**Hand-over after the visit: small crawler for looking into air ducts**

The customer cleans air-conditioning ducts and has its own repair workshop. Before and after each job its crews must show the client the inside of the duct. They want a small crawler on a cable that drives in with a camera and lights and sends back a live colour picture. They need 60 a year for their branches.

**Where it goes**
- Round ducts from 200 mm, and rectangular ones from 150 mm high.
- In through a 300 x 200 mm access door with its cable plugged in.
- Over sheet joints up to 8 mm high.
- It must turn round on the spot in a duct 500 mm wide.

**What it does**
- It drives 30 m in, past one right-angle bend, in about four minutes, and drags its cable along.
- If it stops, the crew pulls it out by the cable with up to 60 N at the plug.
- One person puts it in at arm's length, so 3 kg at most.

**Surroundings**
- Dust and splashes: IP54.
- Duct air from 0 to 60 °C.

**What it connects to**
- Their stock cable: 6 mm thick, nine conductors, with an M22 nine-contact plug. Plug and gland reach 77 mm behind the seat of the socket.
- Supply of 15 V, and no more than 22 W at the crawler in normal running.
- A composite video monitor. The control box is a separate job.

**Upkeep**
- Crews change worn running parts and a scratched camera glass with hand tools, without opening the dust-tight body.

**Cost**
This is a middle-priced tool. They'll pay for something that lasts and can be repaired, but a crawler does sometimes get lost in a duct.

## Design

**What the duct asks for**

The cable sets the pull. I take it at 50 g/m: 30 m weigh 1.5 kg, and at a friction of 0.4 they drag with 1.5 x 9.81 x 0.4 = 5.9 N. A right-angle bend next to the crawler multiplies that by e^(0.4 x 1.57) = 1.87, which gives 11 N.

Grip sets what is available. Rubber on sheet at 0.7 gives a 2.2 kg crawler 2.2 x 9.81 x 0.7 = 15 N, if all its weight rests on driven rubber.

**Running gear, motors and belt path**

| Choice | Option | Result |
|---|---|---|
| Running gear | Four wheels, two driven | Half the weight pulls: 10 N even at the full 3 kg, under the 11 N needed |
| | **Two toothed-belt tracks** | All the weight pulls, and the belt bridges joints |
| Motors | Crosswise, end to end | 2 x 57 mm of motor and 2 x 28 mm of mount make 170 mm between the walls; with tracks it is wider than a 200 mm duct |
| | Lengthwise | Needs a bevel gear pair a side |
| | **Crosswise, at opposite ends** | Fits 94 mm between the walls |
| Belt | Straight over the wheels | The path is 419 mm and 140 teeth make 420, so the belt hangs loose unless an axle moves in a slot through the sealed wall |
| | **Dipped under a roller** | Axles stay fixed; without its roller the belt has 61 mm of slack |

The right track is driven at the front and the left one at the rear. The crawler steers by running its tracks at different speeds. The camera is fixed, and the operator aims it by turning the crawler.

**A belt that bends both ways**

The wheels stand 100 mm apart and have 73 grooves of 3 mm pitch, 69 mm across. With belt and tread each is 77.4 mm across, so 22.6 mm remain between them. A belt of coarser 9.525 mm pitch wants a back roller of over 40 mm. A 3 mm pitch belt accepts 19 mm, so the roller is 20 mm and passes with 1.3 mm a side. The 160-tooth stock length fits this path.

The roller is pressed down with 50 N, which puts 50 / (2 sin 80.6°) = 25.3 N in the belt. Peak torque adds at most 1.2 / 0.0349 = 34.4 N. The roller then carries 2 x 59.7 x sin 80.6° = 118 N. Its 5 mm pin has a lever of 7 mm to the middle of the roller: 118 x 7 / 12.2 = 68 MPa, where even annealed 420 steel yields at about 345.

Two M4 screws clamp the tensioner to the outside of the wall. At about 2,500 N each and a friction of 0.2 they hold some 1,000 N. Open nuts would leave two holes a side into the body while a belt is changed, so the press nuts are closed at the end. They stand 9.6 mm inside the wall, and the upper ones reach 2.6 mm past the edge of the distribution board, which is notched round them.

**Keeping flanges off a round duct**

In a 200 mm duct the tracks stand on their outer edges, and the wheel flanges come close to the wall. With 3 mm of tread and the belt fully inboard, a little under 1 mm remains. With 2 mm of tread about 0.1 mm would remain, which the loaded rubber gives up.

**Drive line**

| | Needed | Available |
|---|---|---|
| Torque a side | 7.5 N x 0.0349 m = 0.26 N m | 0.4 rated, 1.2 peak |
| Coupling | 1.2 N m | 1.6 N m |
| Speed | 7.5 m/min | 50 x 0.219 = 11 m/min |
| Turning on the spot, a side | 15 N x 50 / 125 mm = 6 N | 0.4 / 0.0349 = 11.5 N |

The belt runs 44 mm out from the motor's face, too far for a 6 mm gearhead shaft. Each drive axle therefore has its own two sealed bearings, and an Oldham coupling joins it to the motor. The idle wheels turn on bearings on fixed stub axles.

**A body from two folded channels**

The tray forms the floor and sides, and the cover forms the top and ends. A foam frame between them is squeezed from 3 to 2 mm. At 60 a year a moulding tool wouldn't pay.

The tray is 3 mm aluminium. Steel of 2 mm is about as stiff (210 x 2³ against 70 x 3³) and weighs almost twice as much. A bar welded into each end carries the cover's screws and a 22 degree ramp, on which the body slides up if it tips onto a joint's edge.

| Piece | Material | Process |
|---|---|---|
| Tray | aluminium 5052 | laser, fold, weld, ream; powder coat |
| End bars | aluminium 6061 | mill |
| Cover | steel DC01, 1.5 mm | laser, fold; powder coat |
| Cover gasket | foam | laser |
| Drive and idle wheels | aluminium 6061 | turn, then drill and mill the grooves |
| Wheel flanges | galvanised steel, 0.8 mm | spin; swage onto the wheels |
| Motor mounts | aluminium 6061 | mill |
| Bearing housings | aluminium 6061 | turn |
| Axles, spacers, tension rollers | stainless 303 | turn |
| Tension pins | stainless 420 | turn |
| Tension sliders | aluminium 5052, 4 mm | laser, ream |
| Collars | brass | turn |
| Lamp housings and rings, camera mount and bezel | aluminium 6061 | turn |
| Lamp base | aluminium 5052 | laser; powder coat |
| Distribution board | FR4 | etch, solder |

Turned pieces are kept to simple steps, so that the turning takes one or two set-ups. The folded pieces have two bends each.

Bought parts include the gearmotors, couplings, belts, bearings, camera, LEDs, glasses, O-rings, socket, thermal switches and fasteners.

**Nine conductors**

Two pairs feed the motors and one pair brings 15 V. One wire dims the lamps, and two carry the video. They end on a board under the deck, whose four plugs have nine, five, four and three ways and can't be swapped. Only the motor leads join tray and cover. They have a folded length of 200 mm, so the open cover can lie beside the tray.

**Assembly and service**

1. Weld the bars into the tray, then fit the stub axles and motors.
2. Push each bearing housing with its axle through the wall into the coupling.
3. Fit the wheels, lay on the belts, then press down and clamp the tensioners.
4. Fit lamps, camera, socket and board to the cover, plug in the leads and close it with four screws.

To change a belt, a crew takes out two screws a side and draws the tensioner out sideways. The camera glass sits under a screwed bezel. With the glass out, the camera's opening would lead into the body, so sealant under the rim of the camera's own board shuts it. Neither job takes off the cover.

**Check against the brief**

| Target | Verdict |
|---|---|
| 200 mm round duct | A little under 1 mm clear with new tread, less what the loaded rubber gives: to be tested. Worn tread lets the flanges scrape, so the same test must set the wear at which crews change the belt |
| 150 mm high duct | Met: 126.5 mm |
| 300 x 200 mm door | Met: 255 x 156 mm with plug |
| 8 mm joints | The floor, at 11 mm, clears them. Climbing them with the full cable in tow would have nothing to spare on a plain tread: the front wheels meet the edge at arccos(30.7 / 38.7) = 37.5° and rubber at 0.7 holds to 35°, so only the rear wheels pull. The edge lies 50 + 38.7 x sin 37.5° = 73.6 mm ahead of the middle and the cable pulls 39 mm up, so of the 21.6 N weight they carry (21.6 x 73.6 + 11 x 39) / 123.6 = 16.3 N and pull 11.4 N against 11, if the weight sits in the middle. Half-round grooves across the tread, 1.5 mm deep and one every 12 mm, are there to hook the edge, at some cost in wear; their grip, new and worn, is to be tested |
| Turning in 500 mm | Sweeps 166 mm from its middle, which leaves 84 mm for the cable to bend; to be tested |
| 30 m and one bend | 15 N against 11 N; to be tested on dusty and wet sheet too. Below a friction of 11 / 21.6 = 0.51 it stalls, and would need more weight, within the 3 kg. A second bend would need about 21 N, which it doesn't have |
| Four minutes | Met: 2.7 at rated speed |
| 60 N at the plug | Cover's rear wall at about 30 MPa in a straight pull, taken as a plain strip, against a yield of 140; a slanting pull and the hold of plug and gland to be tested. Stopped tracks slide on plain sheet at 15 N. The pull that drags them back over an 8 mm joint, where the grooves hook too, is still to be measured: above 60 N the grooves must change |
| 3 kg | Met by estimate: 2.2 kg |
| IP54 | To be tested |
| 0 to 60 °C | To be tested: the inside is estimated at 80 °C, and the camera bears 85 |
| 15 V, 22 W | Met: motors 14, lamps 4.4, camera 0.4, about 20 W with converter losses |
| Live colour picture | The camera gives colour composite video; its quality over 30 m, beside the motors' pulsed supply, is to be tested |
| Service from outside | The cover stays on for belts, wheels, rollers and camera glass, and the tensioners' closed nuts and the sealant under the camera's board keep the body shut meanwhile. Missed for drive bearings and motors, which open the body: may the customer's workshop change these instead of the crews? |
| Middle price | Not costed: the parts must be priced for 60 a year, and the customer asked for a limit, before release |

Two weak spots remain. The tread is squeezed by 1 - 10 / 13.85 = 28% each time it passes the roller, and cracks may start in its grooves. No rating covers that, so a running test must set the belt's life. In 60 °C air the motors' thermal cut-outs may also interrupt a long pull at full torque. A heat run must show that they stay closed for the whole drive in; if they don't, the motors need a better heat path to the tray.

design.py (build123d, millimetres) builds the pieces and their assembly, and ends with product, the parts list, where each made piece names the folder of its shop programs. Its other words: bodies: what moves as one, the first standing still; joins: how the copies of a body hold; joints: a tree, each at 0 in the pose drawn; couples: gears, screws, belts and cables; rolls: how it runs on the floor; cables: drawn only; order: each copy with the way it comes from, and how far; show: about six seconds of the product at work; along: threaded on before the wire is fixed; yearly: how many are made in a year; spec: the ratings, loads, sizes and flows of such a product; drives: what moves each axis; tolerances: datums, sizes and fits that matter, by piece. Part 1 of 2:

FILE: design.py
"""Tethered duct inspection crawler: two toothed-belt tracks, a camera and two lamps. X to the right, Y forward, Z up."""

from math import acos, atan2, cos, degrees, hypot, pi, radians, sin, tan

from build123d import *


# Track: ISO 13050 belt 480-H3M (HTD 3M), with a rubber tread vulcanised on its back
PITCH = 3
BELT_TEETH = 160
BELT_W = 13.3  # cut from the sleeve, edges ground to 0.2 either way
BELT_BACK = 1.2
TREAD = 3
BELT_TOOTH_W, BELT_TOOTH_H = 1.74, 1.2
TREAD_GROOVE_D, TREAD_GROOVE_TEETH = 3, 4  # half-round, across the tread at every fourth tooth, to hook the edge of a joint

# Wheels: ISO 13050 pulley, H3M grooves
TEETH = 73
TOOTH_TURN = 360 / TEETH
WHEEL_D = 69
GROOVE_D, GROOVE_H, TIP_R, FLANK = 1.85, 1.22, 0.2, 8
TOOTH_BAND = 14
FLANGE_H = 1.7  # over the teeth, as a 3M belt asks, with a flare of 8 to 25 degrees
FLANGE_D = WHEEL_D + 2 * FLANGE_H
FLANGE_T, FLANGE_FLARE, FLANGE_PLAY = 0.8, 8, 0.15
FLANGE_RIM_R = 0.35
STEP_D, STEP_H = 57, 1.5
SWAGE, SWAGE_H, SWAGE_RUN = 0.75, 0.4, 2  # the step's edge, rolled down over the flange
WHEEL_W = TOOTH_BAND + 2 * STEP_H
WHEEL_HOLES, WHEEL_HOLE_D, WHEEL_HOLE_PCD = 4, 10, 41
POCKET_D, HUB_D, POCKET_H = 52, 25, 10
WHEEL_SET_Z, WHEEL_SET_TURN, WHEEL_SET_WAY = 7.5, 9.5 * TOOTH_TURN, 4.2  # reached through the middle of a tooth
HUB_Z, WHEEL_NOSE, WHEEL_WEB = 4, 0.5, 5  # the drive wheel's hub stands back for the bearing housing
WHEELBASE = 100
WHEEL_X = 54
AXLE_Z = WHEEL_D / 2 + BELT_BACK + TREAD
IDLE_TURN, DRIVE_TURN = (27 + WHEELBASE / PITCH % 1) * TOOTH_TURN - 90, 35 * TOOTH_TURN - 90  # a groove at the foot of the drive wheel; the idle wheel's are in step with the belt
BELT_X = WHEEL_X + STEP_H + TOOTH_BAND - 0.2 - BELT_W

# Cover
COVER_W, COVER_T, COVER_R = 103, 1.5, 6
REAR, FRONT, DECK, COVER_EDGE = -88, 77, 73, 17
COVER_CORNER = 1
COVER_SCREW_X, COVER_SCREW_Z = 37, 23
SPACER_D, SPACER_BORE, SPACER_L = 5.4, 3.6, 3.2  # clinched in the cover; 0.3 of play to the tray at each end, which the screws take up
PLATE_W, PLATE_L, PLATE_T, PLATE_Y = 62, 34, 0.5, -62
GROMMET_D, GROMMET_TOP_D, GROMMET_H, GROMMET_Y = 15, 6.6, 6, -4
GROMMET_HOLE = 9

# Tray
TRAY_W, CLEARANCE = 100, 11
TRAY_T, TRAY_R = 3, 3
FOAM_T, FOAM_GAP, FOAM_W = 3, 2, 8
FOAM_JOINT = 0.2  # on top, where nothing rubs; the squeezed foam shuts it
NOTCH_W = 7
WALL_X = TRAY_W / 2
INNER_X = WALL_X - TRAY_T
INNER_REAR, INNER_FRONT, CEILING = REAR + COVER_T, FRONT - COVER_T, DECK - COVER_T
TRAY_REAR, TRAY_FRONT, TRAY_TOP = INNER_REAR + FOAM_GAP, INNER_FRONT - FOAM_GAP, CEILING - FOAM_GAP
TRAY_BEND = TRAY_R + TRAY_T

# End bars: a ramp below, on which the tray rides over a step, and a lead-in above for the cover
BAR_L, BAR_H, BAR_T = 2 * INNER_X - 0.2, 17.5, 6
BAR_RUN, BAR_RISE, BAR_FOOT = 14.5, COVER_EDGE - CLEARANCE, 7
LEAD_IN, LEAD_ANGLE = 1.8, 30
BAR_NOTCH_W, BAR_NOTCH_Z = 5, 12
BAR_TOP = CLEARANCE + BAR_H

# Screw holes (ISO 273, ISO 10642) and clinch parts
CLEAR = {2: 2.2, 3: 3.4, 4: 4.5, 6: 6.6}
THREAD_PITCH = {2: 0.4, 3: 0.5, 4: 0.7, 6: 1, 8: 1.25}
CORE = {d: round(d - p, 2) for d, p in THREAD_PITCH.items()}
SUNK_D = {3: 6.72, 6: 13.44}
CLINCH_HOLE = {3: 4.2, 4: 5.4}
CLINCH_SHANK = 0.9
CLOSED_NUT_H, CLOSED_NUT_TAP = 9.6, 5.3  # M4, closed at the end: the wall stays shut without its screw
WASHER_T = {3: 0.5, 4: 0.8, 8: 1.6}
BREAK = 0.3
SLIP, PRESS = 0.02, 0.01  # no bearing has both rings tight: pressed outer rings sit in M7, and inner rings slide on g6
END_PLAY = 0.2

# Rubber-sealed bearings (2RS): bore, outside, width, outside of the inner ring
B6800 = (10, 19, 5, 12.9)
B685 = (5, 11, 5, 6.9)
AXLE_D, SEAT_D, BEARING_W = B6800[:3]
SHOULDER_D, ABUT_D = 17, 12.5
JOURNAL_D = AXLE_D - SLIP / 2

# Gearmotor of the 37 mm series
GEARBOX_D, GEARBOX_L, CAN_D, CAN_L = 37, 26.5, 34.5, 30.5
OFFSET, BOSS_D, BOSS_L = 7, 12, 6
SHAFT_D, SHAFT_L, FLAT = 6, 12, 0.5  # ordered with the short shaft
MOTOR_PCD, MOTOR_SCREW_TURNS = 31, (90, 150, 210, 270)
TERMINAL_R, TERMINAL_L = 13, 4
MOTOR_X = 19

# Thermal switch of the KSD9700 kind, bonded to each motor's brush end
CUTOUT_W, CUTOUT_L, CUTOUT_T, CUTOUT_R, CUTOUT_LEADS = 7, 15, 3.8, 9, 3

# Oldham coupling, 15 x 16: it takes up the offset between gearbox and axle
COUPLING_D, COUPLING_HUB_L, COUPLING_DISC_T, COUPLING_GAP = 15, 5.5, 4.4, 0.3
TONGUE_W, TONGUE_H, TONGUE_TURN = 4, 1.7, 45
COUPLING_L = 2 * (COUPLING_HUB_L + COUPLING_GAP) + COUPLING_DISC_T
COUPLING_X = MOTOR_X + SHAFT_L - COUPLING_HUB_L

# Motor mount and bearing housing
MOUNT_D, MOUNT_FLOOR, MOUNT_TUBE_D, MOUNT_ROOM_D = 45, 5, 28, 22
MOUNT_H = INNER_X - MOTOR_X
LUG_D, LUG_PCD, LUG_TURN, LUG_BLEND, LUG_TAP = 8, 32, 60, 4.5, 7.5
ACCESS_D, ACCESS_TURN = 5, 130
BARREL_D, REGISTER_L = 24, 5
HOUSING_L, HOUSING_FLANGE_D, HOUSING_FLANGE_T, HOUSING_NOSE_D = 15, 40, 3, 25
HOUSING_X = WHEEL_X + HUB_Z - HOUSING_L
BARREL_L = WALL_X - HOUSING_X
BEARING_FLOAT = 0.1  # of the inboard outer ring, which slides in its H7 seat

# Drive axle; the wheel's screw clamps hub, inner rings and spacer against its collar
AXLE_X = COUPLING_X + COUPLING_L - COUPLING_HUB_L
AXLE_SHOULDER = HOUSING_X - AXLE_X
AXLE_L = WHEEL_X + WHEEL_W - WHEEL_WEB - 0.5 - AXLE_X
AXLE_FLAT_L, END_TAP, SET_SCREW_L = 7, 9.5, 6
BEARING_SPACER_BORE, BEARING_SPACER_L = 10.1, HOUSING_L - 2 * BEARING_W

# Stub axle from hexagon bar
HEX_AF = 17
STUB_HEX_L, STUB_STUD, STUB_STUD_L, STUB_PILOT_L = 3, 8, 9.5, 1.8
STUB_SHOULDER = WHEEL_X - WALL_X
STUB_L = STUB_SHOULDER + WHEEL_W + END_PLAY
UNDERCUT_W = 2.5

# Tension slider and pin. Pressed down with 50 N (25 N in the belt), the slider is clamped from outside by two screws, bare metal on bare metal
SLIDER_W, SLIDER_L, SLIDER_T = 16, 41, 4
SLIDER_SCREWS = (16, 26)  # above the pin, clear of the belt and the roller
TENSION_TRAVEL = 3
PIN_SEAT_D, PIN_PRESS, PIN_SEAT_L = 8, 0.05, 3.8
PIN_COLLAR_D, PIN_COLLAR_L, PIN_NOSE_D = 10, 1, 6.8
PIN_X = WALL_X + SLIDER_T

# Tension roller and collar
ROLLER_D = 20  # a 3M belt asks a back idler of 19 or more; it still passes between the wheels
ROLLER_W = TOOTH_BAND  # no rims: the wheels' flanges alone guide the belt
ROLLER_SHOULDER_D = 9.5
ROLLER_DROP = 3.9  # below the axles, where the belt is taut
ROLLER_X, ROLLER_Z = WHEEL_X + STEP_H, AXLE_Z - ROLLER_DROP
COLLAR_D, COLLAR_L, COLLAR_NOSE = 15, 8, 0.5
COLLAR_X = ROLLER_X + ROLLER_W + END_PLAY
PIN_L = COLLAR_X + COLLAR_NOSE + COLLAR_L - PIN_X

# Lamps
LAMP_D, LAMP_L = 50, 50
LAMP_X, LAMP_Y, LAMP_Z = 30, -4, 101.5
LAMP_FLOOR, LAMP_BORE = 8, 40
LAMP_THREAD, LAMP_PITCH, RING_L, RING_BORE = 47, 0.75, 5, 38
LAMP_RELIEF_D, LAMP_RELIEF_W = 47.2, 1.5
RING_HOLE_D, RING_HOLE_PCD, RING_HOLE_H = 2, 42, 2.5  # for a pin spanner
GLASS_D, GLASS_T, GLASS_ROOM_D, GLASS_GAP = 44, 2, 45, 0.3
ORING_D, ORING_CORD, ORING_STEP = 40, 1.5, 0.9  # ISO 3601 40 x 1.5, squeezed 20%
GLASS_SEAT = LAMP_L - RING_L - GLASS_T - 2 * GLASS_GAP
LAMP_FLAT, LAMP_FLAT_FROM, LAMP_FLAT_TO, LAMP_SCREWS = 0.5, 17, 43, (23, 37)
WIRE_HOLE_D, WIRE_HOLE_Z, WIRE_HOLE_DIP = 5, 12, 28
SLEEVE_D = 5.6  # squeezed 11% in the wire hole
STAR_D, STAR_T, STAR_SCREWS, STAR_TAP = 20, 1.6, 19, 5.2  # 20 mm star board
BASE_W, BASE_L, BASE_R = 70, 24, 3
BASE_T = LAMP_Z - LAMP_D / 2 + LAMP_FLAT - DECK
BASE_Y = LAMP_Y + sum(LAMP_SCREWS) / 2

# Camera
CAMERA_Z = 47
CAMERA_BOARD, CAMERA_BOARD_T, CAMERA_SCREWS, CAMERA_TAP = 24, 1.6, 19, 5.2
LENS_D, LENS_L = 14, 16
EYE_FLANGE_D, EYE_FLANGE_T = 35, 8.5
EYE_D, EYE_PITCH, EYE_THREAD_L = 22, 0.75, 7.5
EYE_BORE, EYE_ROOM_D, EYE_ROOM_H, EYE_SCREWS, EYE_HOLE = 15, 21, 4, 28, 22.4
WINDOW_D, WINDOW_T, WINDOW_SEAT_D = 18, 2, 18.5
WINDOW_Z, WINDOW_RING = LENS_L + 0.5, 1.2  # between two O-rings ISO 3601 15 x 1.5, squeezed 20%
EYE_L = WINDOW_Z + WINDOW_T + WINDOW_RING
BEZEL_D, BEZEL_L, BEZEL_LIP, BEZEL_BORE = 25, 7.5, 1, 15.5
BEZEL_RELIEF_D, BEZEL_RELIEF_W = 22.2, 1.5
EYE_Y = INNER_FRONT - EYE_FLANGE_T

# Tether connector
SOCKET_Z, SOCKET_W, SOCKET_R, SOCKET_T = 39, 35, 4, 2.5
PAD_T = 1  # the socket's gasket, squeezed from 1.25
SOCKET_D, SOCKET_L = 22, 32
SOCKET_SCREWS, SOCKET_HOLE, SOCKET_BACK_D, SOCKET_BACK, CUP_L, CUP_R = 27, 18.5, 18, 8, 3, 6.5
SOCKET_Y = REAR - PAD_T
PLUG_D, PLUG_L, PLUG_OUT, KNURL_FROM, KNURL_L = 26.5, 30, 25, 7, 10
GLAND_AF, GLAND_HEX_L, GLAND_DOME_D, GLAND_L = 19, 11, 18.5, 23
GLAND_COLLAR_D, GLAND_COLLAR_L = 21.5, 4
TETHER_D = 6
CAP_D, CAP_H, CAP_AT, CAP_WAY = 26, 8, (22, 23, 13), (0.65, 0.4, 0.65)
STRAP_W, STRAP_T = 6, 1.2

# Distribution board, hung face down under the deck, with JST XH headers (2.5 mm pitch) that all differ in their ways
BOARD_W, BOARD_L, BOARD_T, BOARD_R = 80, 40, 1.6, 2
BOARD_SCREWS, BOARD_HOLE_D = (72, 32), 3.2
BOARD_NOTCH = 10  # square, half of it beyond the edge: room for the upper tension nuts
STANDOFF_D, STANDOFF_L, STANDOFF_TAP = 5, 8, 6  # ISO 13918 IT
XH, HEADER_H, MATED_H = 2.5, 7, 9.8
HEADERS = {"Tether": (0, -15, 0, 9), "Motor": (-30, 0, 90, 5), "Lamp": (-9, 15, 0, 4), "Camera": (26, 15, 0, 3)}  # x, y, turn, ways
CLIP_W, CLIP_L, CLIP_H, CLIP_T = 13, 7, 6, 1.5
WIRE_D, LAMP_WIRE_D, LAMP_WIRE_PITCH = 1.3, 1.5, 2

UP = (Align.CENTER, Align.CENTER, Align.MIN)
DOWN = (Align.CENTER, Align.CENTER, Align.MAX)


def polar(r, angle, x=0, y=0):
    return (x + r * cos(radians(angle)), y + r * sin(radians(angle)))


def square(w, l=None):
    return [(sx * w / 2, sy * (l or w) / 2) for sy in (-1, 1) for sx in (-1, 1)]


LUGS = [polar(LUG_PCD / 2, LUG_TURN + 120 * k) for k in range(3)]
MOTOR_SCREWS = [polar(MOTOR_PCD / 2, turn, -OFFSET) for turn in MOTOR_SCREW_TURNS]
LAMP_SCREW_PLACES = [(side * LAMP_X, LAMP_Y + z) for side in (1, -1) for z in LAMP_SCREWS]
COVER_SCREWS = [(side * COVER_SCREW_X, COVER_SCREW_Z) for side in (1, -1)]
NOTCHES = [(side * SOCKET_SCREWS / 2, SOCKET_Z - SOCKET_SCREWS / 2 + NOTCH_W / 2) for side in (1, -1)]  # room for the socket's lower nuts
TENSION_SCREWS = [ROLLER_Z + up for up in SLIDER_SCREWS]
CUPS = sorted([(0, 0)] + [polar(CUP_R, 11.25 + 45 * k) for k in range(8)], reverse=True)


def section(*points):
    """Half section of a round piece, from (diameter, z) corners."""
    with BuildSketch(Plane.XZ) as half:
        with BuildLine():
            Polyline([(d / 2, z) for d, z in points], close=True)
        make_face()
    return half.sketch


def channel(plane, left, right, base, ends, t, r):
    """Section of a folded U: the web's outer face at base, the legs' edges at ends."""
    way = 1 if ends > base else -1
    with BuildSketch(plane) as u:
        for inset, mode in ((0, Mode.ADD), (t, Mode.SUBTRACT)):
            with Locations(((left + right) / 2, ends)):
                RectangleRounded(right - left - 2 * inset, 2 * (abs(ends - base) - inset), r + t - inset, mode=mode)
        with Locations(((left + right) / 2, ends + way * abs(ends - base))):
            Rectangle(2 * (right - left), 2 * abs(ends - base), mode=Mode.SUBTRACT)
    return u.sketch


def radial(r, angle, z):
    """A place on a round piece, its Z pointing outward."""
    return Location(Plane((*polar(r, angle), z), x_dir=(0, 0, 1), z_dir=(*polar(1, angle), 0)))


def core_depth(thread, tap_depth):
    return tap_depth + 2 * THREAD_PITCH[thread]


def root_d(thread, pitch=None):
    return round(thread - 1.3 * (pitch or THREAD_PITCH[thread]), 1)


# ---- Body


def make_tray():
    with BuildPart() as tray:
        extrude(channel(Plane.XZ, -WALL_X, WALL_X, CLEARANCE, TRAY_TOP, TRAY_T, TRAY_R), FRONT - REAR, both=True)
        with BuildSketch(Plane.YZ) as side:
            with Locations(((REAR + FRONT) / 2, TRAY_TOP / 2)):
                Rectangle(TRAY_FRONT - TRAY_REAR, TRAY_TOP)
            fillet(side.vertices().group_by(Axis.Y)[-1], COVER_R - FOAM_GAP)
        extrude(amount=TRAY_W, both=True, mode=Mode.INTERSECT)
        with Locations((0, TRAY_REAR, CLEARANCE), (0, TRAY_FRONT, CLEARANCE)):
            Box(2 * TRAY_W, 2 * BAR_RUN, 2 * BAR_RISE, mode=Mode.SUBTRACT)
        for wall in (Plane.YZ.offset(WALL_X), Plane((-WALL_X, 0, 0), x_dir=(0, -1, 0), z_dir=(-1, 0, 0))):
            with BuildSketch(wall):
                with Locations((WHEELBASE / 2, AXLE_Z)):
                    Circle(BARREL_D / 2)
                    with Locations(*LUGS):
                        Circle(CLEAR[3] / 2)
                with Locations((-WHEELBASE / 2, AXLE_Z)):
                    Circle(STUB_STUD / 2)
                with Locations(*[(0, z) for z in TENSION_SCREWS]):
                    Circle(CLINCH_HOLE[4] / 2)
            extrude(amount=-TRAY_T, mode=Mode.SUBTRACT)
    return tray.part


def make_end_bar():
    """y = 0 is the face that seals, and z = 0 the tray's underside."""
    lead = LEAD_IN / tan(radians(LEAD_ANGLE))
    with BuildPart() as bar:
        with BuildSketch(Plane.YZ):
            Polygon((0, BAR_RISE), (BAR_RUN, 0), (BAR_RUN, BAR_FOOT), (BAR_T, BAR_FOOT), (BAR_T, BAR_H), (LEAD_IN, BAR_H), (0, BAR_H - lead), align=None)
        extrude(amount=BAR_L / 2, both=True)
        with Locations(*[(x, 0, BAR_NOTCH_Z) for x, _ in NOTCHES]):
            Box(BAR_NOTCH_W, 2 * BAR_RUN, BAR_H, align=UP, mode=Mode.SUBTRACT)
        with Locations(Plane.XZ), Locations(*[(x, z - CLEARANCE) for x, z in COVER_SCREWS]):
            Hole(3 / 2)
    return bar.part


def make_cover():
    with BuildPart() as cover:
        extrude(channel(Plane.YZ, REAR, FRONT, DECK, COVER_EDGE, COVER_T, COVER_R), COVER_W / 2, both=True)
        fillet(cover.edges().filter_by(Axis.Y).group_by(Axis.Z)[0], COVER_CORNER)
        with Locations(Plane.XZ), Locations(*COVER_SCREWS):
            Hole(SPACER_D / 2)
        with Locations(Plane.XZ.offset(-REAR)), Locations((0, SOCKET_Z)):
            Hole(SOCKET_HOLE / 2, COVER_T)
            with Locations(*square(SOCKET_SCREWS)):
                Hole(CLINCH_HOLE[3] / 2, COVER_T)
        with Locations(Plane.XZ.offset(-FRONT)), Locations((0, CAMERA_Z)):
            Hole(EYE_HOLE / 2, COVER_T)
            with GridLocations(EYE_SCREWS, 0, 2, 1):
                Hole(CLEAR[3] / 2, COVER_T)
        with Locations((0, GROMMET_Y, DECK)):
            Hole(GROMMET_HOLE / 2)
        with Locations(*LAMP_SCREW_PLACES):
            Hole(CLEAR[3] / 2)
    return cover.part


def make_type_plate():
    with BuildPart() as plate:
        with BuildSketch():
            RectangleRounded(PLATE_W, PLATE_L, 1)
        extrude(amount=PLATE_T)
    return plate.part


def make_cover_gasket():
    """A foam frame inside the cover; it bears on the edges of the side walls and on the end bars. y = 0 is the cover's middle."""
    end = (INNER_FRONT - INNER_REAR) / 2
    with BuildPart() as gasket:
        extrude(channel(Plane.YZ, -end, end, CEILING, COVER_EDGE, FOAM_T, COVER_R - FOAM_T), WALL_X, both=True)
        with BuildSketch(Plane.XZ):
            with Locations((0, BAR_TOP + DECK / 2)):
                Rectangle(TRAY_W - 2 * FOAM_W, DECK)
            with Locations(*COVER_SCREWS):
                Circle(SPACER_D / 2 + BREAK)
            with Locations(*NOTCHES):
                SlotCenterToCenter(NOTCH_W, NOTCH_W, rotation=90)
        extrude(amount=end, both=True, mode=Mode.SUBTRACT)
        with Locations((-WALL_X, 0, CEILING)):
            Box(3 * FOAM_W, FOAM_JOINT, 3 * FOAM_T, mode=Mode.SUBTRACT)
    return gasket.part


# ---- Wheels and track


def toothed_outline():
    """One round-bottomed groove on +X and the land beside it, set all round."""
    root = WHEEL_D / 2 - GROOVE_H
    foot = polar(GROOVE_D / 2, 90 + FLANK, root + GROOVE_D / 2)
    beyond = polar(GROOVE_H, FLANK, *foot)
    with BuildSketch() as notched:
        Circle(WHEEL_D / 2)
        with BuildLine():
            Polyline(foot, beyond, (beyond[0], -beyond[1]), (foot[0], -foot[1]))
            ThreePointArc((foot[0], -foot[1]), (root, 0), foot)
        make_face(mode=Mode.SUBTRACT)
        fillet(notched.vertices().group_by(Axis.X)[-1], TIP_R)
    *groove, rim = notched.edges().sort_by(SortBy.LENGTH)
    mouth = 360 - degrees(rim.length / rim.radius)
    land = CenterArc((0, 0), WHEEL_D / 2, mouth / 2, TOOTH_TURN - mouth, mode=Mode.PRIVATE)
    with BuildSketch() as outline:
        make_face([edge.rotate(Axis.Z, k * TOOTH_TURN) for k in range(TEETH) for edge in (*groove, land.edge())])
    return outline.sketch


def wheel_body(swaged):
    """What both wheels share; z = 0 is the inner face. Before swaging the flanges' steps are plain."""
    edge = [(STEP_D, 0), (STEP_D, STEP_H)]
    if swaged:
        lip, seat = STEP_D + 2 * SWAGE, STEP_H - FLANGE_T
        edge = [(STEP_D - 2 * SWAGE_RUN, 0), (STEP_D, seat - SWAGE_H), (lip, seat - SWAGE_H), (lip, seat), (STEP_D, seat), (STEP_D, STEP_H)]
    with BuildPart() as wheel:
        revolve(section((0, 0), *edge, *[(d, WHEEL_W - z) for d, z in edge[::-1]], (0, WHEEL_W)))
        extrude(Plane.XY.offset(STEP_H) * toothed_outline(), TOOTH_BAND, dir=(0, 0, 1))
        with BuildSketch():
            Circle(POCKET_D / 2)
            Circle(HUB_D / 2, mode=Mode.SUBTRACT)
        extrude(amount=POCKET_H, mode=Mode.SUBTRACT)
        with PolarLocations(WHEEL_HOLE_PCD / 2, WHEEL_HOLES):
            Hole(WHEEL_HOLE_D / 2)
    return wheel.part


def make_drive_wheel(swaged=True):
    floor, sunk = WHEEL_W - WHEEL_WEB, (SUNK_D[6] - CLEAR[6]) / 2
    with BuildPart() as wheel:
        add(wheel_body(swaged))
        revolve(section((0, 0), (POCKET_D - 2, 0), (POCKET_D - 2, HUB_Z + WHEEL_NOSE), (ABUT_D, HUB_Z + WHEEL_NOSE), (ABUT_D, HUB_Z),
                        (AXLE_D + 2 * BREAK, HUB_Z), (AXLE_D, HUB_Z + BREAK), (AXLE_D, floor), (CLEAR[6], floor),
                        (CLEAR[6], WHEEL_W - sunk), (SUNK_D[6], WHEEL_W), (0, WHEEL_W)), mode=Mode.SUBTRACT)
        with Locations(radial(0, WHEEL_SET_TURN, WHEEL_SET_Z)):
            Cylinder(4 / 2, POCKET_D / 2, align=UP, mode=Mode.SUBTRACT)
        with Locations(radial(WHEEL_D / 2, WHEEL_SET_TURN, WHEEL_SET_Z)):
            Hole(WHEEL_SET_WAY / 2, (WHEEL_D - WHEEL_HOLE_PCD) / 2)
    return wheel.part


def seat_corners(seat, shoulder):
    return [(seat + 2 * BREAK, 0), (seat - PRESS, BREAK), (seat - PRESS, BEARING_W), (shoulder, BEARING_W)]


def twin_seats(seat, shoulder, length, near=None):
    """Section of a bore with a bearing seat at each end; near: the corners of the seat at z = 0, if it differs."""
    end = seat_corners(seat, shoulder)
    return section((0, 0), *(near or end), *[(d, length - z) for d, z in end[::-1]], (0, length))


def make_idle_wheel(swaged=True):
    with BuildPart() as wheel:
        add(wheel_body(swaged))
        revolve(twin_seats(SEAT_D, SHOULDER_D, WHEEL_W), mode=Mode.SUBTRACT)
    return wheel.part


def flange_faces():
    """(diameter, z) corners of the face toward the belt and of the back, from the bore outward."""
    bore, flare = STEP_D + FLANGE_PLAY, radians(FLANGE_FLARE)
    rise = (FLANGE_D - WHEEL_D) / 2 * tan(flare)
    face = [(bore, 0), (WHEEL_D, 0), (FLANGE_D, rise)]
    back = [(bore, FLANGE_T), (WHEEL_D - 2 * FLANGE_T * tan(flare / 2), FLANGE_T), (FLANGE_D - 2 * FLANGE_T * sin(flare), rise + FLANGE_T * cos(flare))]
    return face, back


def make_wheel_flange():
    """z = 0 lies on the teeth; beyond their tips the rounded rim flares away, and leads the belt in."""
    face, back = flange_faces()
    with BuildPart() as flange:
        revolve(section(*face, *back[::-1]))
        fillet(flange.edges().filter_by(GeomType.CIRCLE).sort_by(SortBy.RADIUS)[-2:], FLANGE_RIM_R)
    return flange.part


# The belt leaves each wheel at LEAVE degrees and passes under the roller.
SPAN = hypot(WHEELBASE / 2, ROLLER_DROP)
LEAVE = 180 + degrees(atan2(ROLLER_DROP, WHEELBASE / 2) - acos((AXLE_Z + ROLLER_D / 2) / SPAN))
PITCH_R = TEETH * PITCH / (2 * pi)


def belt_loop(r):
    """The belt's course at radius r of the wheels, from the foot of the rear wheel forward."""
    under, front, rear, roller = AXLE_Z + ROLLER_D / 2 - r, (WHEELBASE / 2, 0), (-WHEELBASE / 2, 0), (0, -ROLLER_DROP)
    with BuildLine():
        lower = Line((rear[0], -r), (front[0], -r))
        round_front = CenterArc(front, r, -90, LEAVE + 90)
        round_roller = CenterArc(roller, under, LEAVE - 180, 180 - 2 * LEAVE)
        round_rear = CenterArc(rear, r, 180 - LEAVE, LEAVE + 90)
        down, up = Line(round_front @ 1, round_roller @ 0), Line(round_roller @ 1, round_rear @ 0)
    return [lower, round_front, down, round_roller, up, round_rear]


def belt_teeth():
    """A place on the pitch line for each tooth, its Y toward the toothed side; one lies at the foot of the front wheel."""
    course, places = belt_loop(PITCH_R), []
    step = sum(run.length for run in course) / BELT_TEETH
    along = WHEELBASE % step
    for run in course:
        while along < run.length and len(places) < BELT_TEETH:
            way = run % (along / run.length)
            places.append(Location(run @ (along / run.length), degrees(atan2(way.Y, way.X))))
            along += step
        along -= run.length
    return places


def make_track():
    tip = PITCH_R - WHEEL_D / 2 + BELT_TOOTH_H
    outside, inside, teeth = belt_loop(AXLE_Z), belt_loop(WHEEL_D / 2), belt_teeth()
    with BuildPart() as track:
        with BuildSketch():
            make_face([run.edge() for run in outside])
            make_face([run.edge() for run in inside], mode=Mode.SUBTRACT)
            with Locations(*teeth):
                SlotOverall(2 * tip, BELT_TOOTH_W, rotation=90)
            with Locations(*[tooth * Pos(Y=PITCH_R - AXLE_Z) for tooth in teeth[2::TREAD_GROOVE_TEETH]]):
                Circle(TREAD_GROOVE_D / 2, mode=Mode.SUBTRACT)
        extrude(amount=BELT_W, dir=(0, 0, 1))
    return track.part


def stud(thread, length, pilot):
    """Section corners of a threaded stud below z = 0: its end, a DIN 76 undercut, and a pilot at the shoulder."""
    root = root_d(thread)
    lead = (thread - root) / 2
    corners = [(0, -length), (root, -length), (thread, lead - length), (thread, -pilot - UNDERCUT_W), (root, lead / tan(radians(30)) - pilot - UNDERCUT_W), (root, -pilot)]
    return corners + [(thread - 2 * BREAK, -pilot), (thread - SLIP, BREAK - pilot), (thread - SLIP, 0)]


PIN_JOURNAL, PIN_SHOULDER = B685[0] - SLIP / 2, ROLLER_X - PIN_X


def make_stub_axle():
    with BuildPart() as axle:
        revolve(section(*stud(STUB_STUD, STUB_STUD_L, STUB_PILOT_L), (ABUT_D, 0), (ABUT_D, STUB_SHOULDER), (JOURNAL_D, STUB_SHOULDER),
                        (JOURNAL_D, STUB_L - BREAK), (JOURNAL_D - 2 * BREAK, STUB_L), (0, STUB_L)))
        with BuildSketch():
            RegularPolygon(HEX_AF / 2, 6, major_radius=False)
        extrude(amount=STUB_HEX_L)
        with Locations((0, 0, STUB_L)):
            Hole(6 / 2, END_TAP)
            Hole(CORE[6] / 2, core_depth(6, END_TAP))
    return axle.part


def make_tension_slider():
    """The pin's seat is the origin, and X is up."""
    lower, upper = SLIDER_SCREWS
    with BuildPart() as slider:
        with BuildSketch():
            with Locations(((SLIDER_L - SLIDER_W) / 2, 0)):
                SlotOverall(SLIDER_L, SLIDER_W)
            Circle(PIN_SEAT_D / 2, mode=Mode.SUBTRACT)
            with Locations(((lower + upper) / 2, 0)):
                SlotCenterToCenter(upper - lower + TENSION_TRAVEL, CLEAR[4], mode=Mode.SUBTRACT)
        extrude(amount=SLIDER_T)
    return slider.part


def make_tension_pin():
    """z = 0 is the slider's outer face."""
    seat = PIN_SEAT_D + PIN_PRESS
    with BuildPart() as pin:
        revolve(section((0, -PIN_SEAT_L), (seat - 2 * BREAK, -PIN_SEAT_L), (seat, BREAK - PIN_SEAT_L), (seat, 0), (PIN_COLLAR_D, 0), (PIN_COLLAR_D, PIN_COLLAR_L),
                        (PIN_NOSE_D, PIN_COLLAR_L), (PIN_NOSE_D, PIN_SHOULDER), (PIN_JOURNAL, PIN_SHOULDER), (PIN_JOURNAL, PIN_L - BREAK), (PIN_JOURNAL - 2 * BREAK, PIN_L), (0, PIN_L)))
    return pin.part


def make_tension_roller():
    with BuildPart() as roller:
        Cylinder(ROLLER_D / 2, ROLLER_W, align=UP)
        chamfer(roller.edges().filter_by(GeomType.CIRCLE), BREAK)
        revolve(twin_seats(B685[1], ROLLER_SHOULDER_D, ROLLER_W), mode=Mode.SUBTRACT)
    return roller.part


COLLAR_BORE, COLLAR_SET_Z = B685[0], COLLAR_NOSE + COLLAR_L / 2


def make_collar():
    with BuildPart() as collar:
        with Locations((0, 0, COLLAR_NOSE)):
            Cylinder(COLLAR_D / 2, COLLAR_L, align=UP)
        chamfer(collar.edges().filter_by(GeomType.CIRCLE), BREAK)
        Cylinder(PIN_NOSE_D / 2, COLLAR_NOSE, align=UP)
        Hole(COLLAR_BORE / 2)
        with Locations(radial(0, 0, COLLAR_SET_Z)):
            Cylinder(3 / 2, COLLAR_D, align=UP, mode=Mode.SUBTRACT)
    return collar.part


# ---- Drives


def mount_outline():
    with BuildSketch() as outline:
        Circle(MOUNT_TUBE_D / 2)
        with Locations(*LUGS):
            Circle(LUG_D / 2)
        fillet([v for v in outline.vertices() if abs(hypot(v.X, v.Y) - MOUNT_TUBE_D / 2) < 0.01 and any(abs(hypot(v.X - x, v.Y - y) - LUG_D / 2) < 0.01 for x, y in LUGS)], LUG_BLEND)
    return outline.sketch


ACCESS_Z = COUPLING_X + COUPLING_HUB_L / 2 - MOTOR_X
FLOATING_SEAT = [(SEAT_D + 2 * BREAK, 0), (SEAT_D, BREAK), (SEAT_D, BEARING_W + BEARING_FLOAT), (SHOULDER_D, BEARING_W + BEARING_FLOAT)]


def make_motor_mount():
    """z = 0 is the motor's face, and Z the axle."""
    register = MOUNT_H - REGISTER_L
    with BuildPart() as mount:
        with Locations((-OFFSET / 2, 0)):
            Cylinder(MOUNT_D / 2, MOUNT_FLOOR, align=UP)
        extrude(mount_outline(), MOUNT_H, dir=(0, 0, 1))
        revolve(section((0, 0), (BOSS_D, 0), (BOSS_D, MOUNT_FLOOR), (MOUNT_ROOM_D, MOUNT_FLOOR), (MOUNT_ROOM_D, register), (BARREL_D, register),
                        (BARREL_D, MOUNT_H - BREAK), (BARREL_D + 2 * BREAK, MOUNT_H), (0, MOUNT_H)), mode=Mode.SUBTRACT)
        with Locations(*MOTOR_SCREWS):
            Hole(CLEAR[3] / 2)
        with Locations(Plane.XY.offset(MOUNT_H)), Locations(*LUGS):
            Hole(3 / 2, LUG_TAP)
            Hole(CORE[3] / 2, core_depth(3, LUG_TAP))
        with Locations(radial(0, ACCESS_TURN, ACCESS_Z)):
            Cylinder(ACCESS_D / 2, MOUNT_TUBE_D, align=UP, mode=Mode.SUBTRACT)
    return mount.part


def make_bearing_housing():
    barrel, top = BARREL_D - SLIP, BARREL_L + HOUSING_FLANGE_T
    with BuildPart() as housing:
        revolve(section((0, 0), (barrel - 1, 0), (barrel, 0.5), (barrel, BARREL_L), (HOUSING_FLANGE_D, BARREL_L), (HOUSING_FLANGE_D, top - BREAK), (HOUSING_FLANGE_D - 2 * BREAK, top),
                        (HOUSING_NOSE_D, top), (HOUSING_NOSE_D, HOUSING_L - BREAK), (HOUSING_NOSE_D - 2 * BREAK, HOUSING_L), (0, HOUSING_L)))
        revolve(twin_seats(SEAT_D, SHOULDER_D, HOUSING_L, FLOATING_SEAT), mode=Mode.SUBTRACT)
        with Locations(*LUGS):
            Hole(CLEAR[3] / 2)
    return housing.part


def make_drive_axle():
    stub = SHAFT_D - SLIP
    with BuildPart() as axle:
        revolve(section((0, 0), (stub - 2 * BREAK, 0), (stub, BREAK), (stub, COUPLING_HUB_L), (ABUT_D, COUPLING_HUB_L), (ABUT_D, AXLE_SHOULDER),
                        (JOURNAL_D, AXLE_SHOULDER), (JOURNAL_D, AXLE_L - 0.5), (JOURNAL_D - 1, AXLE_L), (0, AXLE_L)))
        with Locations((0, 0, AXLE_L)):
            Hole(6 / 2, END_TAP)
            Hole(CORE[6] / 2, core_depth(6, END_TAP))
        for d, start, length in ((SHAFT_D, 0, COUPLING_HUB_L), (AXLE_D, AXLE_L - AXLE_FLAT_L, AXLE_FLAT_L)):
            with Locations((d / 2 - FLAT, 0, start)):
                Box(d, d, length, align=(Align.MIN, Align.CENTER, Align.MIN), mode=Mode.SUBTRACT)
    return axle.part


def make_bearing_spacer():
    with BuildPart() as spacer:
        Cylinder(ABUT_D / 2, BEARING_SPACER_L, align=UP)
        Hole(BEARING_SPACER_BORE / 2)
    return spacer.part


def make_coupling_hub():
    """z = 0 is the back; the flat of its D bore and the set screw lie toward X."""
    with BuildPart() as hub:
        Cylinder(COUPLING_D / 2, COUPLING_HUB_L, align=UP)
        with BuildSketch(Plane.XY.offset(COUPLING_HUB_L)):
            Circle(COUPLING_D / 2)
            Rectangle(COUPLING_D, TONGUE_W, rotation=TONGUE_TURN, mode=Mode.INTERSECT)
        extrude(amount=TONGUE_H)
        with BuildSketch():
            Circle(SHAFT_D / 2)
            with Locations((SHAFT_D / 2 - FLAT + SLIP / 2, 0)):
                Rectangle(SHAFT_D, SHAFT_D, align=(Align.MIN, Align.CENTER), mode=Mode.SUBTRACT)
        extrude(amount=COUPLING_L, mode=Mode.SUBTRACT)
        with Locations(radial(0, 0, COUPLING_HUB_L / 2)):
            Cylinder(3 / 2, COUPLING_D, align=UP, mode=Mode.SUBTRACT)
    return hub.part


def make_coupling_disc():
    with BuildPart() as disc:
        Cylinder(COUPLING_D / 2, COUPLING_DISC_T, align=UP)
        for z, turn in ((0, TONGUE_TURN), (COUPLING_DISC_T, -TONGUE_TURN)):
            with Locations((0, 0, z)):
                Box(2 * COUPLING_D, TONGUE_W + SLIP, 2 * TONGUE_H, rotation=(0, 0, turn), mode=Mode.SUBTRACT)
    return disc.part


MOTOR_L = GEARBOX_L + CAN_L
MOTOR_HOLES = [polar(MOTOR_PCD / 2, 30 + 60 * k, -OFFSET) for k in range(6)]


def make_gearmotor():
    """z = 0 is the mounting face, and Z the output shaft."""
    with BuildPart() as motor:
        with Locations((-OFFSET, 0)):
            Cylinder(GEARBOX_D / 2, GEARBOX_L, align=DOWN)
            Cylinder(CAN_D / 2, MOTOR_L, align=DOWN)
        fillet(motor.edges().group_by(Axis.Z)[0], 1.5)
        with Locations((-OFFSET, 0, -MOTOR_L)):
            Cylinder(5, 1.5, align=DOWN)
            with GridLocations(0, 2 * TERMINAL_R, 1, 2):
                Box(3, 0.6, TERMINAL_L, align=DOWN)
        Cylinder(BOSS_D / 2 - SLIP, BOSS_L, align=UP)
        Hole(SHAFT_D / 2 + SLIP, BOSS_L + 2)
        with Locations(*MOTOR_HOLES):
            Hole(3 / 2, 4)
    return motor.part


def make_gearmotor_shaft():
    with BuildPart() as shaft:
        with Locations((0, 0, -BOSS_L - 2 + 0.05)):
            Cylinder((SHAFT_D - SLIP) / 2, SHAFT_L + BOSS_L + 2 - 0.05, align=UP)
        chamfer(shaft.edges().group_by(Axis.Z)[-1], BREAK)
        with Locations((SHAFT_D / 2 - FLAT, 0, SHAFT_L - COUPLING_HUB_L)):
            Box(SHAFT_D, SHAFT_D, SHAFT_L, align=(Align.MIN, Align.CENTER, Align.MIN), mode=Mode.SUBTRACT)
    return shaft.part


def make_thermal_switch():
    """z = 0 is the face that senses; both leads leave toward -Y."""
    with BuildPart() as switch:
        Box(CUTOUT_W, CUTOUT_L, CUTOUT_T, align=DOWN)
        fillet(switch.edges().filter_by(Axis.Y).group_by(Axis.Z)[0], 1)
    return switch.part


# ---- Lamps


def make_right_lamp_housing():
    """z = 0 is the closed back; Y is up, and X toward the other lamp."""
    shoulder, step_d = LAMP_L - RING_L, ORING_D + 2 * ORING_CORD
    with BuildPart() as housing:
        Cylinder(LAMP_D / 2, LAMP_L, align=UP)
        chamfer(housing.edges().filter_by(GeomType.CIRCLE), BREAK)
        revolve(section((0, LAMP_FLOOR), (LAMP_BORE, LAMP_FLOOR), (LAMP_BORE, GLASS_SEAT - ORING_STEP), (step_d, GLASS_SEAT - ORING_STEP), (step_d, GLASS_SEAT),
                        (GLASS_ROOM_D, GLASS_SEAT), (GLASS_ROOM_D, shoulder), (LAMP_RELIEF_D, shoulder), (LAMP_RELIEF_D, shoulder + LAMP_RELIEF_W),
                        (LAMP_THREAD, shoulder + LAMP_RELIEF_W), (LAMP_THREAD, LAMP_L), (0, LAMP_L)), mode=Mode.SUBTRACT)
        with Locations((0, LAMP_FLAT - LAMP_D / 2, LAMP_FLAT_FROM)):
            Box(LAMP_D, LAMP_D, LAMP_FLAT_TO - LAMP_FLAT_FROM, align=(Align.CENTER, Align.MAX, Align.MIN), mode=Mode.SUBTRACT)
        with Locations(*[radial(0, -90, z) for z in LAMP_SCREWS]):
            Cylinder(3 / 2, LAMP_D, align=UP, mode=Mode.SUBTRACT)
        with Locations(radial(0, -WIRE_HOLE_DIP, WIRE_HOLE_Z)):
            Cylinder(WIRE_HOLE_D / 2, LAMP_D, align=UP, mode=Mode.SUBTRACT)
        with Locations((0, 0, LAMP_FLOOR)), GridLocations(0, STAR_SCREWS, 1, 2):
            Hole(3 / 2, STAR_TAP)
            Hole(CORE[3] / 2, core_depth(3, STAR_TAP))
    return housing.part


def make_left_lamp_housing():
    with BuildPart() as housing:
        add(make_right_lamp_housing())
        mirror(about=Plane.YZ, mode=Mode.REPLACE)
    return housing.part


def make_lamp_ring():
    root, step_d = root_d(LAMP_THREAD, LAMP_PITCH), ORING_D + 2 * ORING_CORD
    lead = (LAMP_THREAD - root) / 2
    with BuildPart() as ring:
        revolve(section((step_d, 0), (root, 0), (LAMP_THREAD, lead), (LAMP_THREAD, RING_L - lead), (root, RING_L), (RING_BORE, RING_L), (RING_BORE, ORING_STEP), (step_d, ORING_STEP)))
        with Locations((0, 0, RING_L)), PolarLocations(RING_HOLE_PCD / 2, 2):
            Hole(RING_HOLE_D / 2, RING_HOLE_H)
    return ring.part


def make_lamp_base():
    with BuildPart() as base:
        with BuildSketch():
            RectangleRounded(BASE_W, BASE_L, BASE_R)
        extrude(amount=BASE_T)
        with Locations(*[(x, y - BASE_Y) for x, y in LAMP_SCREW_PLACES]):
            Hole(CLEAR[3] / 2)
    return base.part


def make_led():
    with BuildPart() as led:
        Cylinder(STAR_D / 2 + 1, STAR_T, align=UP)
        with PolarLocations(STAR_SCREWS / 2 + 2, 6, 30):
            Box(4, 3.2, 2 * STAR_T, mode=Mode.SUBTRACT)
        with PolarLocations(STAR_SCREWS / 2, 6, 30):
            Hole(1.6)
        Cylinder(4, STAR_T + 2.4, align=UP)
        with Locations((0, 0, STAR_T + 2.4)):
            Sphere(2.7)
    return led.part


def make_reflector():
    height = GLASS_SEAT - ORING_STEP - LAMP_FLOOR - STAR_T - 1
    with BuildPart() as reflector:
        with BuildSketch(Plane.XZ):
            with BuildLine():
                inside = ThreePointArc((4.2, 0), (11, height / 2), (16.5, height))
                outside = ThreePointArc((5.4, 0), (12.2, height / 2), (17.7, height))
                Line(inside @ 0, outside @ 0)
                Line(inside @ 1, outside @ 1)
            make_face()
        revolve()
    return reflector.part


def make_ring(outside, bore, height):
    """A plain disc, washer or sleeve standing on z = 0."""
    with BuildPart() as ring:
        Cylinder(outside / 2, height, align=UP)
        if bore:
            Hole(bore / 2)
    return ring.part


def make_o_ring(bore):
    with BuildPart() as ring:
        Torus((bore + ORING_CORD) / 2, ORING_CORD / 2)
    return ring.part


def make_deck_grommet():
    """As fitted: its neck is squeezed from 10 in the deck, and each lead is gripped in a piercing of its own."""
    foot = -COVER_T - 1.5
    with BuildPart() as grommet:
        with BuildSketch(Plane.XZ):
            with BuildLine():
                Polyline((GROMMET_TOP_D / 2, GROMMET_H), (0, GROMMET_H), (0, foot), (GROMMET_HOLE / 2, foot),
                         (GROMMET_HOLE / 2 + 0.8, -COVER_T), (GROMMET_HOLE / 2, -COVER_T), (GROMMET_HOLE / 2, 0), (GROMMET_D / 2, 0))
                RadiusArc((GROMMET_D / 2, 0), (GROMMET_TOP_D / 2, GROMMET_H), -GROMMET_H - 0.5)
            make_face()
        revolve()
        with Locations(*square(LAMP_WIRE_PITCH)):
            Hole(LAMP_WIRE_D / 2)
    return grommet.part


def make_lamp_grommet():
    with BuildPart() as grommet:
        Cylinder(SLEEVE_D / 2, (LAMP_D - LAMP_BORE) / 2, align=UP)
        with GridLocations(LAMP_WIRE_PITCH, 0, 2, 1):
            Hole(LAMP_WIRE_D / 2)
    return grommet.part


# ---- Camera


def make_camera_mount():
    """z = 0 is the seat of the camera's board; the nose is threaded for the bezel."""
    seat = WINDOW_Z - WINDOW_RING
    with BuildPart() as mount:
        revolve(section((EYE_ROOM_D, 0), (EYE_FLANGE_D - 2 * BREAK, 0), (EYE_FLANGE_D, BREAK), (EYE_FLANGE_D, EYE_FLANGE_T), (EYE_D, EYE_FLANGE_T), (EYE_D, EYE_L - 0.5), (EYE_D - 1, EYE_L),
                        (WINDOW_SEAT_D, EYE_L), (WINDOW_SEAT_D, seat), (EYE_BORE, seat), (EYE_BORE, EYE_ROOM_H), (EYE_ROOM_D, EYE_ROOM_H)))
        with GridLocations(EYE_SCREWS, 0, 2, 1):
            Hole(3 / 2)
        with Locations(*square(CAMERA_SCREWS)):
            Hole(2 / 2, CAMERA_TAP)
            Hole(CORE[2] / 2)
    return mount.part


def make_camera_bezel():
    """z = 0 is the open back. It seats on the mount's nose, and stands 2.2 ahead of the window."""
    floor = BEZEL_L - BEZEL_LIP
    with BuildPart() as bezel:
        Cylinder(BEZEL_D / 2, BEZEL_L, align=UP)
        chamfer(bezel.edges().filter_by(GeomType.CIRCLE), BREAK)
        revolve(section((0, 0), (EYE_D, 0), (EYE_D, floor - BEZEL_RELIEF_W), (BEZEL_RELIEF_D, floor - BEZEL_RELIEF_W), (BEZEL_RELIEF_D, floor), (BEZEL_BORE, floor),
                        (BEZEL_BORE, BEZEL_L - BREAK), (BEZEL_BORE + 2 * BREAK, BEZEL_L), (0, BEZEL_L)), mode=Mode.SUBTRACT)
    return bezel.part


CAMERA_PLUG_Y = 9.5

def make_camera():
    with BuildPart() as camera:
        with BuildSketch():
            RectangleRounded(CAMERA_BOARD, CAMERA_BOARD, 1.5)
        extrude(amount=-CAMERA_BOARD_T)
        with Locations(*square(CAMERA_SCREWS)):
            Hole(CLEAR[2] / 2)
        Box(LENS_D, LENS_D, 3.5, align=UP)
        revolve(section((0, 0), (LENS_D, 0), (LENS_D, 9), (12, 9), (12, 12), (LENS_D, 12), (LENS_D, LENS_L), (10, LENS_L), (7, LENS_L - 1), (0, LENS_L - 1)))
        with Locations((0, 0, -CAMERA_BOARD_T)):
            Box(10, 10, 1.2, align=DOWN)
        with Locations((0, CAMERA_PLUG_Y, -CAMERA_BOARD_T)):
            Box(8, 5, 3, align=DOWN)
    return camera.part


# ---- Tether connector; Z points away from the cover, Y is up, and z = 0 is the back of the socket's flange


def make_socket():
    with BuildPart() as socket:
        with BuildSketch():
            RectangleRounded(SOCKET_W, SOCKET_W, SOCKET_R)
        extrude(amount=SOCKET_T)
        revolve(section((0, -SOCKET_BACK), (SOCKET_BACK_D, -SOCKET_BACK), (SOCKET_BACK_D, 0), (SOCKET_D + 3, 0), (SOCKET_D + 3, SOCKET_T + 3), (SOCKET_D, SOCKET_T + 3), (SOCKET_D, SOCKET_L), (0, SOCKET_L)))
        with Locations(Plane.XY.offset(SOCKET_T)), Locations(*square(SOCKET_SCREWS)):
            CounterSinkHole(CLEAR[3] / 2, SUNK_D[3] / 2, counter_sink_angle=90)
        with Locations(Plane.XY.offset(-SOCKET_BACK)), Locations(*CUPS):
            Cylinder(0.9, CUP_L, align=DOWN)
    return socket.part


def make_dust_cap():
    """One rubber moulding: the pad under the socket's flange, the strap, and the cap as it lies against the plug."""
    face = Plane((CAP_AT[0], CAP_AT[2], CAP_AT[1] - PAD_T), x_dir=(-CAP_WAY[2], CAP_WAY[0], 0), z_dir=(CAP_WAY[0], CAP_WAY[2], CAP_WAY[1]))
    root = face.from_local_coords((*polar(CAP_D / 2 - 1.5, -30), 1.5 - CAP_H))
    with BuildPart() as cap:
        with BuildSketch():
            RectangleRounded(SOCKET_W, SOCKET_W, SOCKET_R)
        extrude(amount=-PAD_T)
        Hole(SOCKET_BACK_D / 2)
        with Locations(*square(SOCKET_SCREWS)):
            Hole(CLEAR[3] / 2)
        with BuildLine() as strap:
            Spline((0, SOCKET_W / 2 + 1, -0.3), (0.5, 23, 1), (2, 26, 5), (5, 23.5, 9.5), root, tangents=((0, 1, 0), (0.8, -0.5, 0.35)))
        with BuildSketch(Plane(strap.line @ 0, x_dir=(1, 0, 0), z_dir=(0, 1, 0))):
            Rectangle(STRAP_W, STRAP_T)
        sweep()
        with Locations((0, SOCKET_W / 2, -PAD_T / 2)):
            Box(STRAP_W, 2.4, PAD_T)
        with Locations(face):
            Cylinder(CAP_D / 2, CAP_H, align=DOWN)
        chamfer(cap.faces().filter_by(face).sort_by(Axis(face.origin, face.z_dir))[-1].edges(), 1)
        with Locations(face.offset(-CAP_H)):
            with Locations((*polar(CAP_D / 2, 165), 0)):
                Cylinder(4, 1.5, align=UP)
            Hole(SOCKET_D / 2, CAP_H - 2)
    return cap.part


def make_plug():
    with BuildPart() as plug:
        revolve(section((SOCKET_D, 0), (PLUG_D - 1, 0), (PLUG_D, 0.5), (PLUG_D, PLUG_L - 0.8), (PLUG_D - 1.6, PLUG_L), (PLUG_D - 3, PLUG_L), (PLUG_D - 3, PLUG_L - 1),
                        (0, PLUG_L - 1), (0, SOCKET_L - PLUG_OUT), (SOCKET_D, SOCKET_L - PLUG_OUT)))
        for hand in (30, -30):
            with Locations((0, 0, KNURL_FROM + KNURL_L / 2)), PolarLocations(PLUG_D / 2, 30):
                Box(0.9, 0.8, KNURL_L / cos(radians(hand)), rotation=(hand, 0, 0), mode=Mode.SUBTRACT)
    return plug.part


def make_plug_gland():
    with BuildPart() as gland:
        Cylinder(GLAND_DOME_D / 2, GLAND_L, align=UP)
        fillet(gland.edges().group_by(Axis.Z)[-1], 5.5)
        with BuildSketch():
            RegularPolygon(GLAND_AF / 2, 6, major_radius=False, rotation=20)
        extrude(amount=GLAND_HEX_L + 2)
        revolve(section((0, 0), (GLAND_COLLAR_D, 0), (GLAND_COLLAR_D, GLAND_HEX_L), (GLAND_DOME_D + 0.2, GLAND_HEX_L + 2), (GLAND_DOME_D + 0.2, GLAND_L), (0, GLAND_L)), mode=Mode.INTERSECT)
        Cylinder(GLAND_COLLAR_D / 2, GLAND_COLLAR_L, align=UP)
        Hole(TETHER_D / 2)
    return gland.part


# ---- Board and its connectors


def make_board():
    with BuildPart() as board:
        with BuildSketch():
            RectangleRounded(BOARD_W, BOARD_L, BOARD_R)
            with GridLocations(BOARD_W, 0, 2, 1):
                RectangleRounded(BOARD_NOTCH, BOARD_NOTCH, BOARD_R, mode=Mode.SUBTRACT)
        extrude(amount=BOARD_T)
        with Locations(*square(*BOARD_SCREWS)):
            Hole(BOARD_HOLE_D / 2)
    return board.part


def make_standoff():
    with BuildPart() as standoff:
        revolve(section((0, 0), (STANDOFF_D + 1.5, 0), (STANDOFF_D + 1.5, 0.8), (STANDOFF_D, 0.8), (STANDOFF_D, STANDOFF_L), (0, STANDOFF_L)))
        with Locations((0, 0, STANDOFF_L)):
            Hole(3 / 2, STANDOFF_TAP)
    return standoff.part


def make_lead_clip():
    with BuildPart() as clip:
        Box(CLIP_W, CLIP_W, CLIP_T, align=UP)
        Box(CLIP_L, CLIP_W - 2, CLIP_H, align=UP)
        with Locations((0, 0, CLIP_T)):
            Box(CLIP_W, CLIP_W - 2 - 2 * CLIP_T, CLIP_H - 2 * CLIP_T, align=UP, mode=Mode.SUBTRACT)
            Box(CLIP_W, CLIP_W, 1, align=(Align.CENTER, Align.MIN, Align.MIN), mode=Mode.SUBTRACT)
    return clip.part


def make_header(ways):
    with BuildPart() as header:
        with Locations((0, -0.5)):
            Box(XH * (ways - 1) + 4.9, 5.75, HEADER_H, align=UP)
            with Locations((0, 0, 2)):
                Box(XH * (ways - 1) + 3.3, 4.2, HEADER_H, align=UP, mode=Mode.SUBTRACT)
        with Locations((0, 2, 2)):
            Box(XH * (ways - 1) + 1.2, 2, HEADER_H, align=UP, mode=Mode.SUBTRACT)
    return header.part


def make_lead_plug(ways):
    with BuildPart() as plug:
        with Locations((0, -0.5, 2)):
            Box(XH * (ways - 1) + 3.2, 4.1, MATED_H - 2, align=UP)
        with Locations((0, 1.6, 2)):
            Box(XH * (ways - 1) + 1, 1.2, HEADER_H - 2, align=UP)
        with Locations((0, -0.5, MATED_H)):
            Box(XH * (ways - 1) + 4.8, 4.1, 1, align=DOWN)
    return plug.part


# ---- Standard parts


def make_screw(d, length, head, key):
    """head: corners of its section from the shank up; key: the hexagon socket, across flats."""
    top = head[-1][1]
    with BuildPart() as screw:
        revolve(section((0, -length), (0.77 * d, -length), (d, 0.12 * d - length), *head, (0, top)))
        with BuildSketch(Plane.XY.offset(top)):
            RegularPolygon(key / 2, 6, major_radius=False)
        extrude(amount=-0.35 * d, mode=Mode.SUBTRACT)
    return screw.part


def make_button_screw(d, length):  # ISO 7380
    head_d, head_h = 1.9 * d, 0.55 * d
    return make_screw(d, length, [(d, 0), (head_d, 0), (head_d, 0.15 * head_h), (0.91 * head_d, 0.4 * head_h), (0.7 * head_d, 0.76 * head_h), (0.44 * head_d, head_h)], (d + 1) / 2)


def make_sunk_screw(d, length):  # ISO 10642
    return make_screw(d, length, [(d, (d - SUNK_D[d]) / 2), (SUNK_D[d], 0)], 2 * d / 3)


def make_set_screw(d, length):  # ISO 4026
    return make_screw(d, length, [(d, 0)], d / 2)


def make_camera_screw():  # ISO 4762 M2 x 6
    return make_screw(2, 6, [(2, 0), (3.8, 0), (3.8, 1.8), (3.5, 2)], 1.5)


def make_slotted_screw():  # NF E25-129 M6 x 8
    head_d, head_h = 15, 3.3
    with BuildPart() as screw:
        with BuildSketch(Plane.XZ):
            with BuildLine():
                Polyline((0, head_h), (0, -8), (6 / 2, -8), (6 / 2, 0), (head_d / 2, 0), (head_d / 2, 0.7))
                RadiusArc((head_d / 2, 0.7), (0, head_h), -12.2)
            make_face()
        revolve()
        with Locations((0, 0, head_h)):
            Box(head_d, 1.6, 1.6, align=DOWN, mode=Mode.SUBTRACT)
    return screw.part


def make_nut(d, af, height):
    with BuildPart() as nut:
        with BuildSketch():
            RegularPolygon(af / 2, 6, major_radius=False)
        extrude(amount=height)
        Hole(d / 2)
    return nut.part


def make_clinch_nut(d, body_d, height, tap=None):
    """tap: the depth of the thread, if the nut is closed at its end."""
    end = [(0, height), (0, tap - CLINCH_SHANK), (d, tap - CLINCH_SHANK)] if tap else [(d, height)]
    with BuildPart() as nut:
        revolve(section((d, -CLINCH_SHANK), (CLINCH_HOLE[d], -CLINCH_SHANK), (CLINCH_HOLE[d], 0), (body_d, 0), (body_d, height), *end))
    return nut.part


def make_bearing(size):
    """Inner and outer ring; the outer one carries the seals."""
    bore, outside, width, inner = size
    edge = 0.2
    with BuildPart() as inner_ring:
        revolve(section((bore + 2 * edge, 0), (inner, 0), (inner, width), (bore + 2 * edge, width), (bore, width - edge), (bore, edge)))
    with BuildPart() as outer_ring:
        revolve(section((inner + 0.1, 0), (outside - 2 * edge, 0), (outside, edge), (outside, width - edge), (outside - 2 * edge, width), (inner + 0.1, width)))
    return inner_ring.part, outer_ring.part


# ---- Places. The left drive and track are the right ones turned half round.

SIDES = [Location(), Rot(0, 0, 180)]
DRIVE_Y, IDLE_Y = WHEELBASE / 2, -WHEELBASE / 2
AXLE_TURN = DRIVE_TURN + WHEEL_SET_TURN
FLIP = Rot(180, 0, 0)


def across(x, y, z=AXLE_Z, turn=0):
    """Z points outward on the right side; unturned, X is forward and Y up."""
    return Pos(x, y, z) * Location(Plane.YZ) * Rot(0, 0, turn)


def both(*places):
    return [side * place for side in SIDES for place in places]


def forward(x, y, z):
    return Location(Plane((x, y, z), x_dir=(-1, 0, 0), z_dir=(0, 1, 0)))


def backward(x, y, z):
    return Location(Plane((x, y, z), x_dir=(1, 0, 0), z_dir=(0, -1, 0)))


DRIVE_WHEEL, IDLE_WHEEL = across(WHEEL_X, DRIVE_Y, turn=DRIVE_TURN), across(WHEEL_X, IDLE_Y, turn=IDLE_TURN)
MOTOR, HOUSING, AXLE = across(MOTOR_X, DRIVE_Y), across(HOUSING_X, DRIVE_Y), across(AXLE_X, DRIVE_Y, turn=AXLE_TURN)
CUTOUT = MOTOR * Pos(-OFFSET - CUTOUT_R, 0, -MOTOR_L)
COUPLING = across(COUPLING_X, DRIVE_Y, turn=AXLE_TURN)
COUPLING_HUBS = both(COUPLING, COUPLING * Pos(Z=COUPLING_L) * FLIP)
ROLLER, COLLAR = across(ROLLER_X, 0, ROLLER_Z), across(COLLAR_X, 0, ROLLER_Z, 90)
BEARINGS = both(HOUSING, HOUSING * Pos(Z=HOUSING_L - BEARING_W), IDLE_WHEEL, IDLE_WHEEL * Pos(Z=WHEEL_W - BEARING_W))
ROLLER_BEARINGS = both(ROLLER, ROLLER * Pos(Z=ROLLER_W - BEARING_W))
LAMPS = [forward(side * LAMP_X, LAMP_Y, LAMP_Z) for side in (1, -1)]
WIRE_HOLES = [lamp * radial(LAMP_BORE / 2, turn, WIRE_HOLE_Z) for lamp, turn in zip(LAMPS, (-WIRE_HOLE_DIP, 180 + WIRE_HOLE_DIP))]
EYE, SOCKET = forward(0, EYE_Y, CAMERA_Z), backward(0, SOCKET_Y, SOCKET_Z)
BOARD = Pos(Z=CEILING - STANDOFF_L) * Rot(0, 180, 0)
CONNECTORS = {name: BOARD * Pos(x, y, BOARD_T) * Rot(0, 0, turn) for name, (x, y, turn, _) in HEADERS.items()}
CLIP_Z = CLEARANCE + TRAY_T
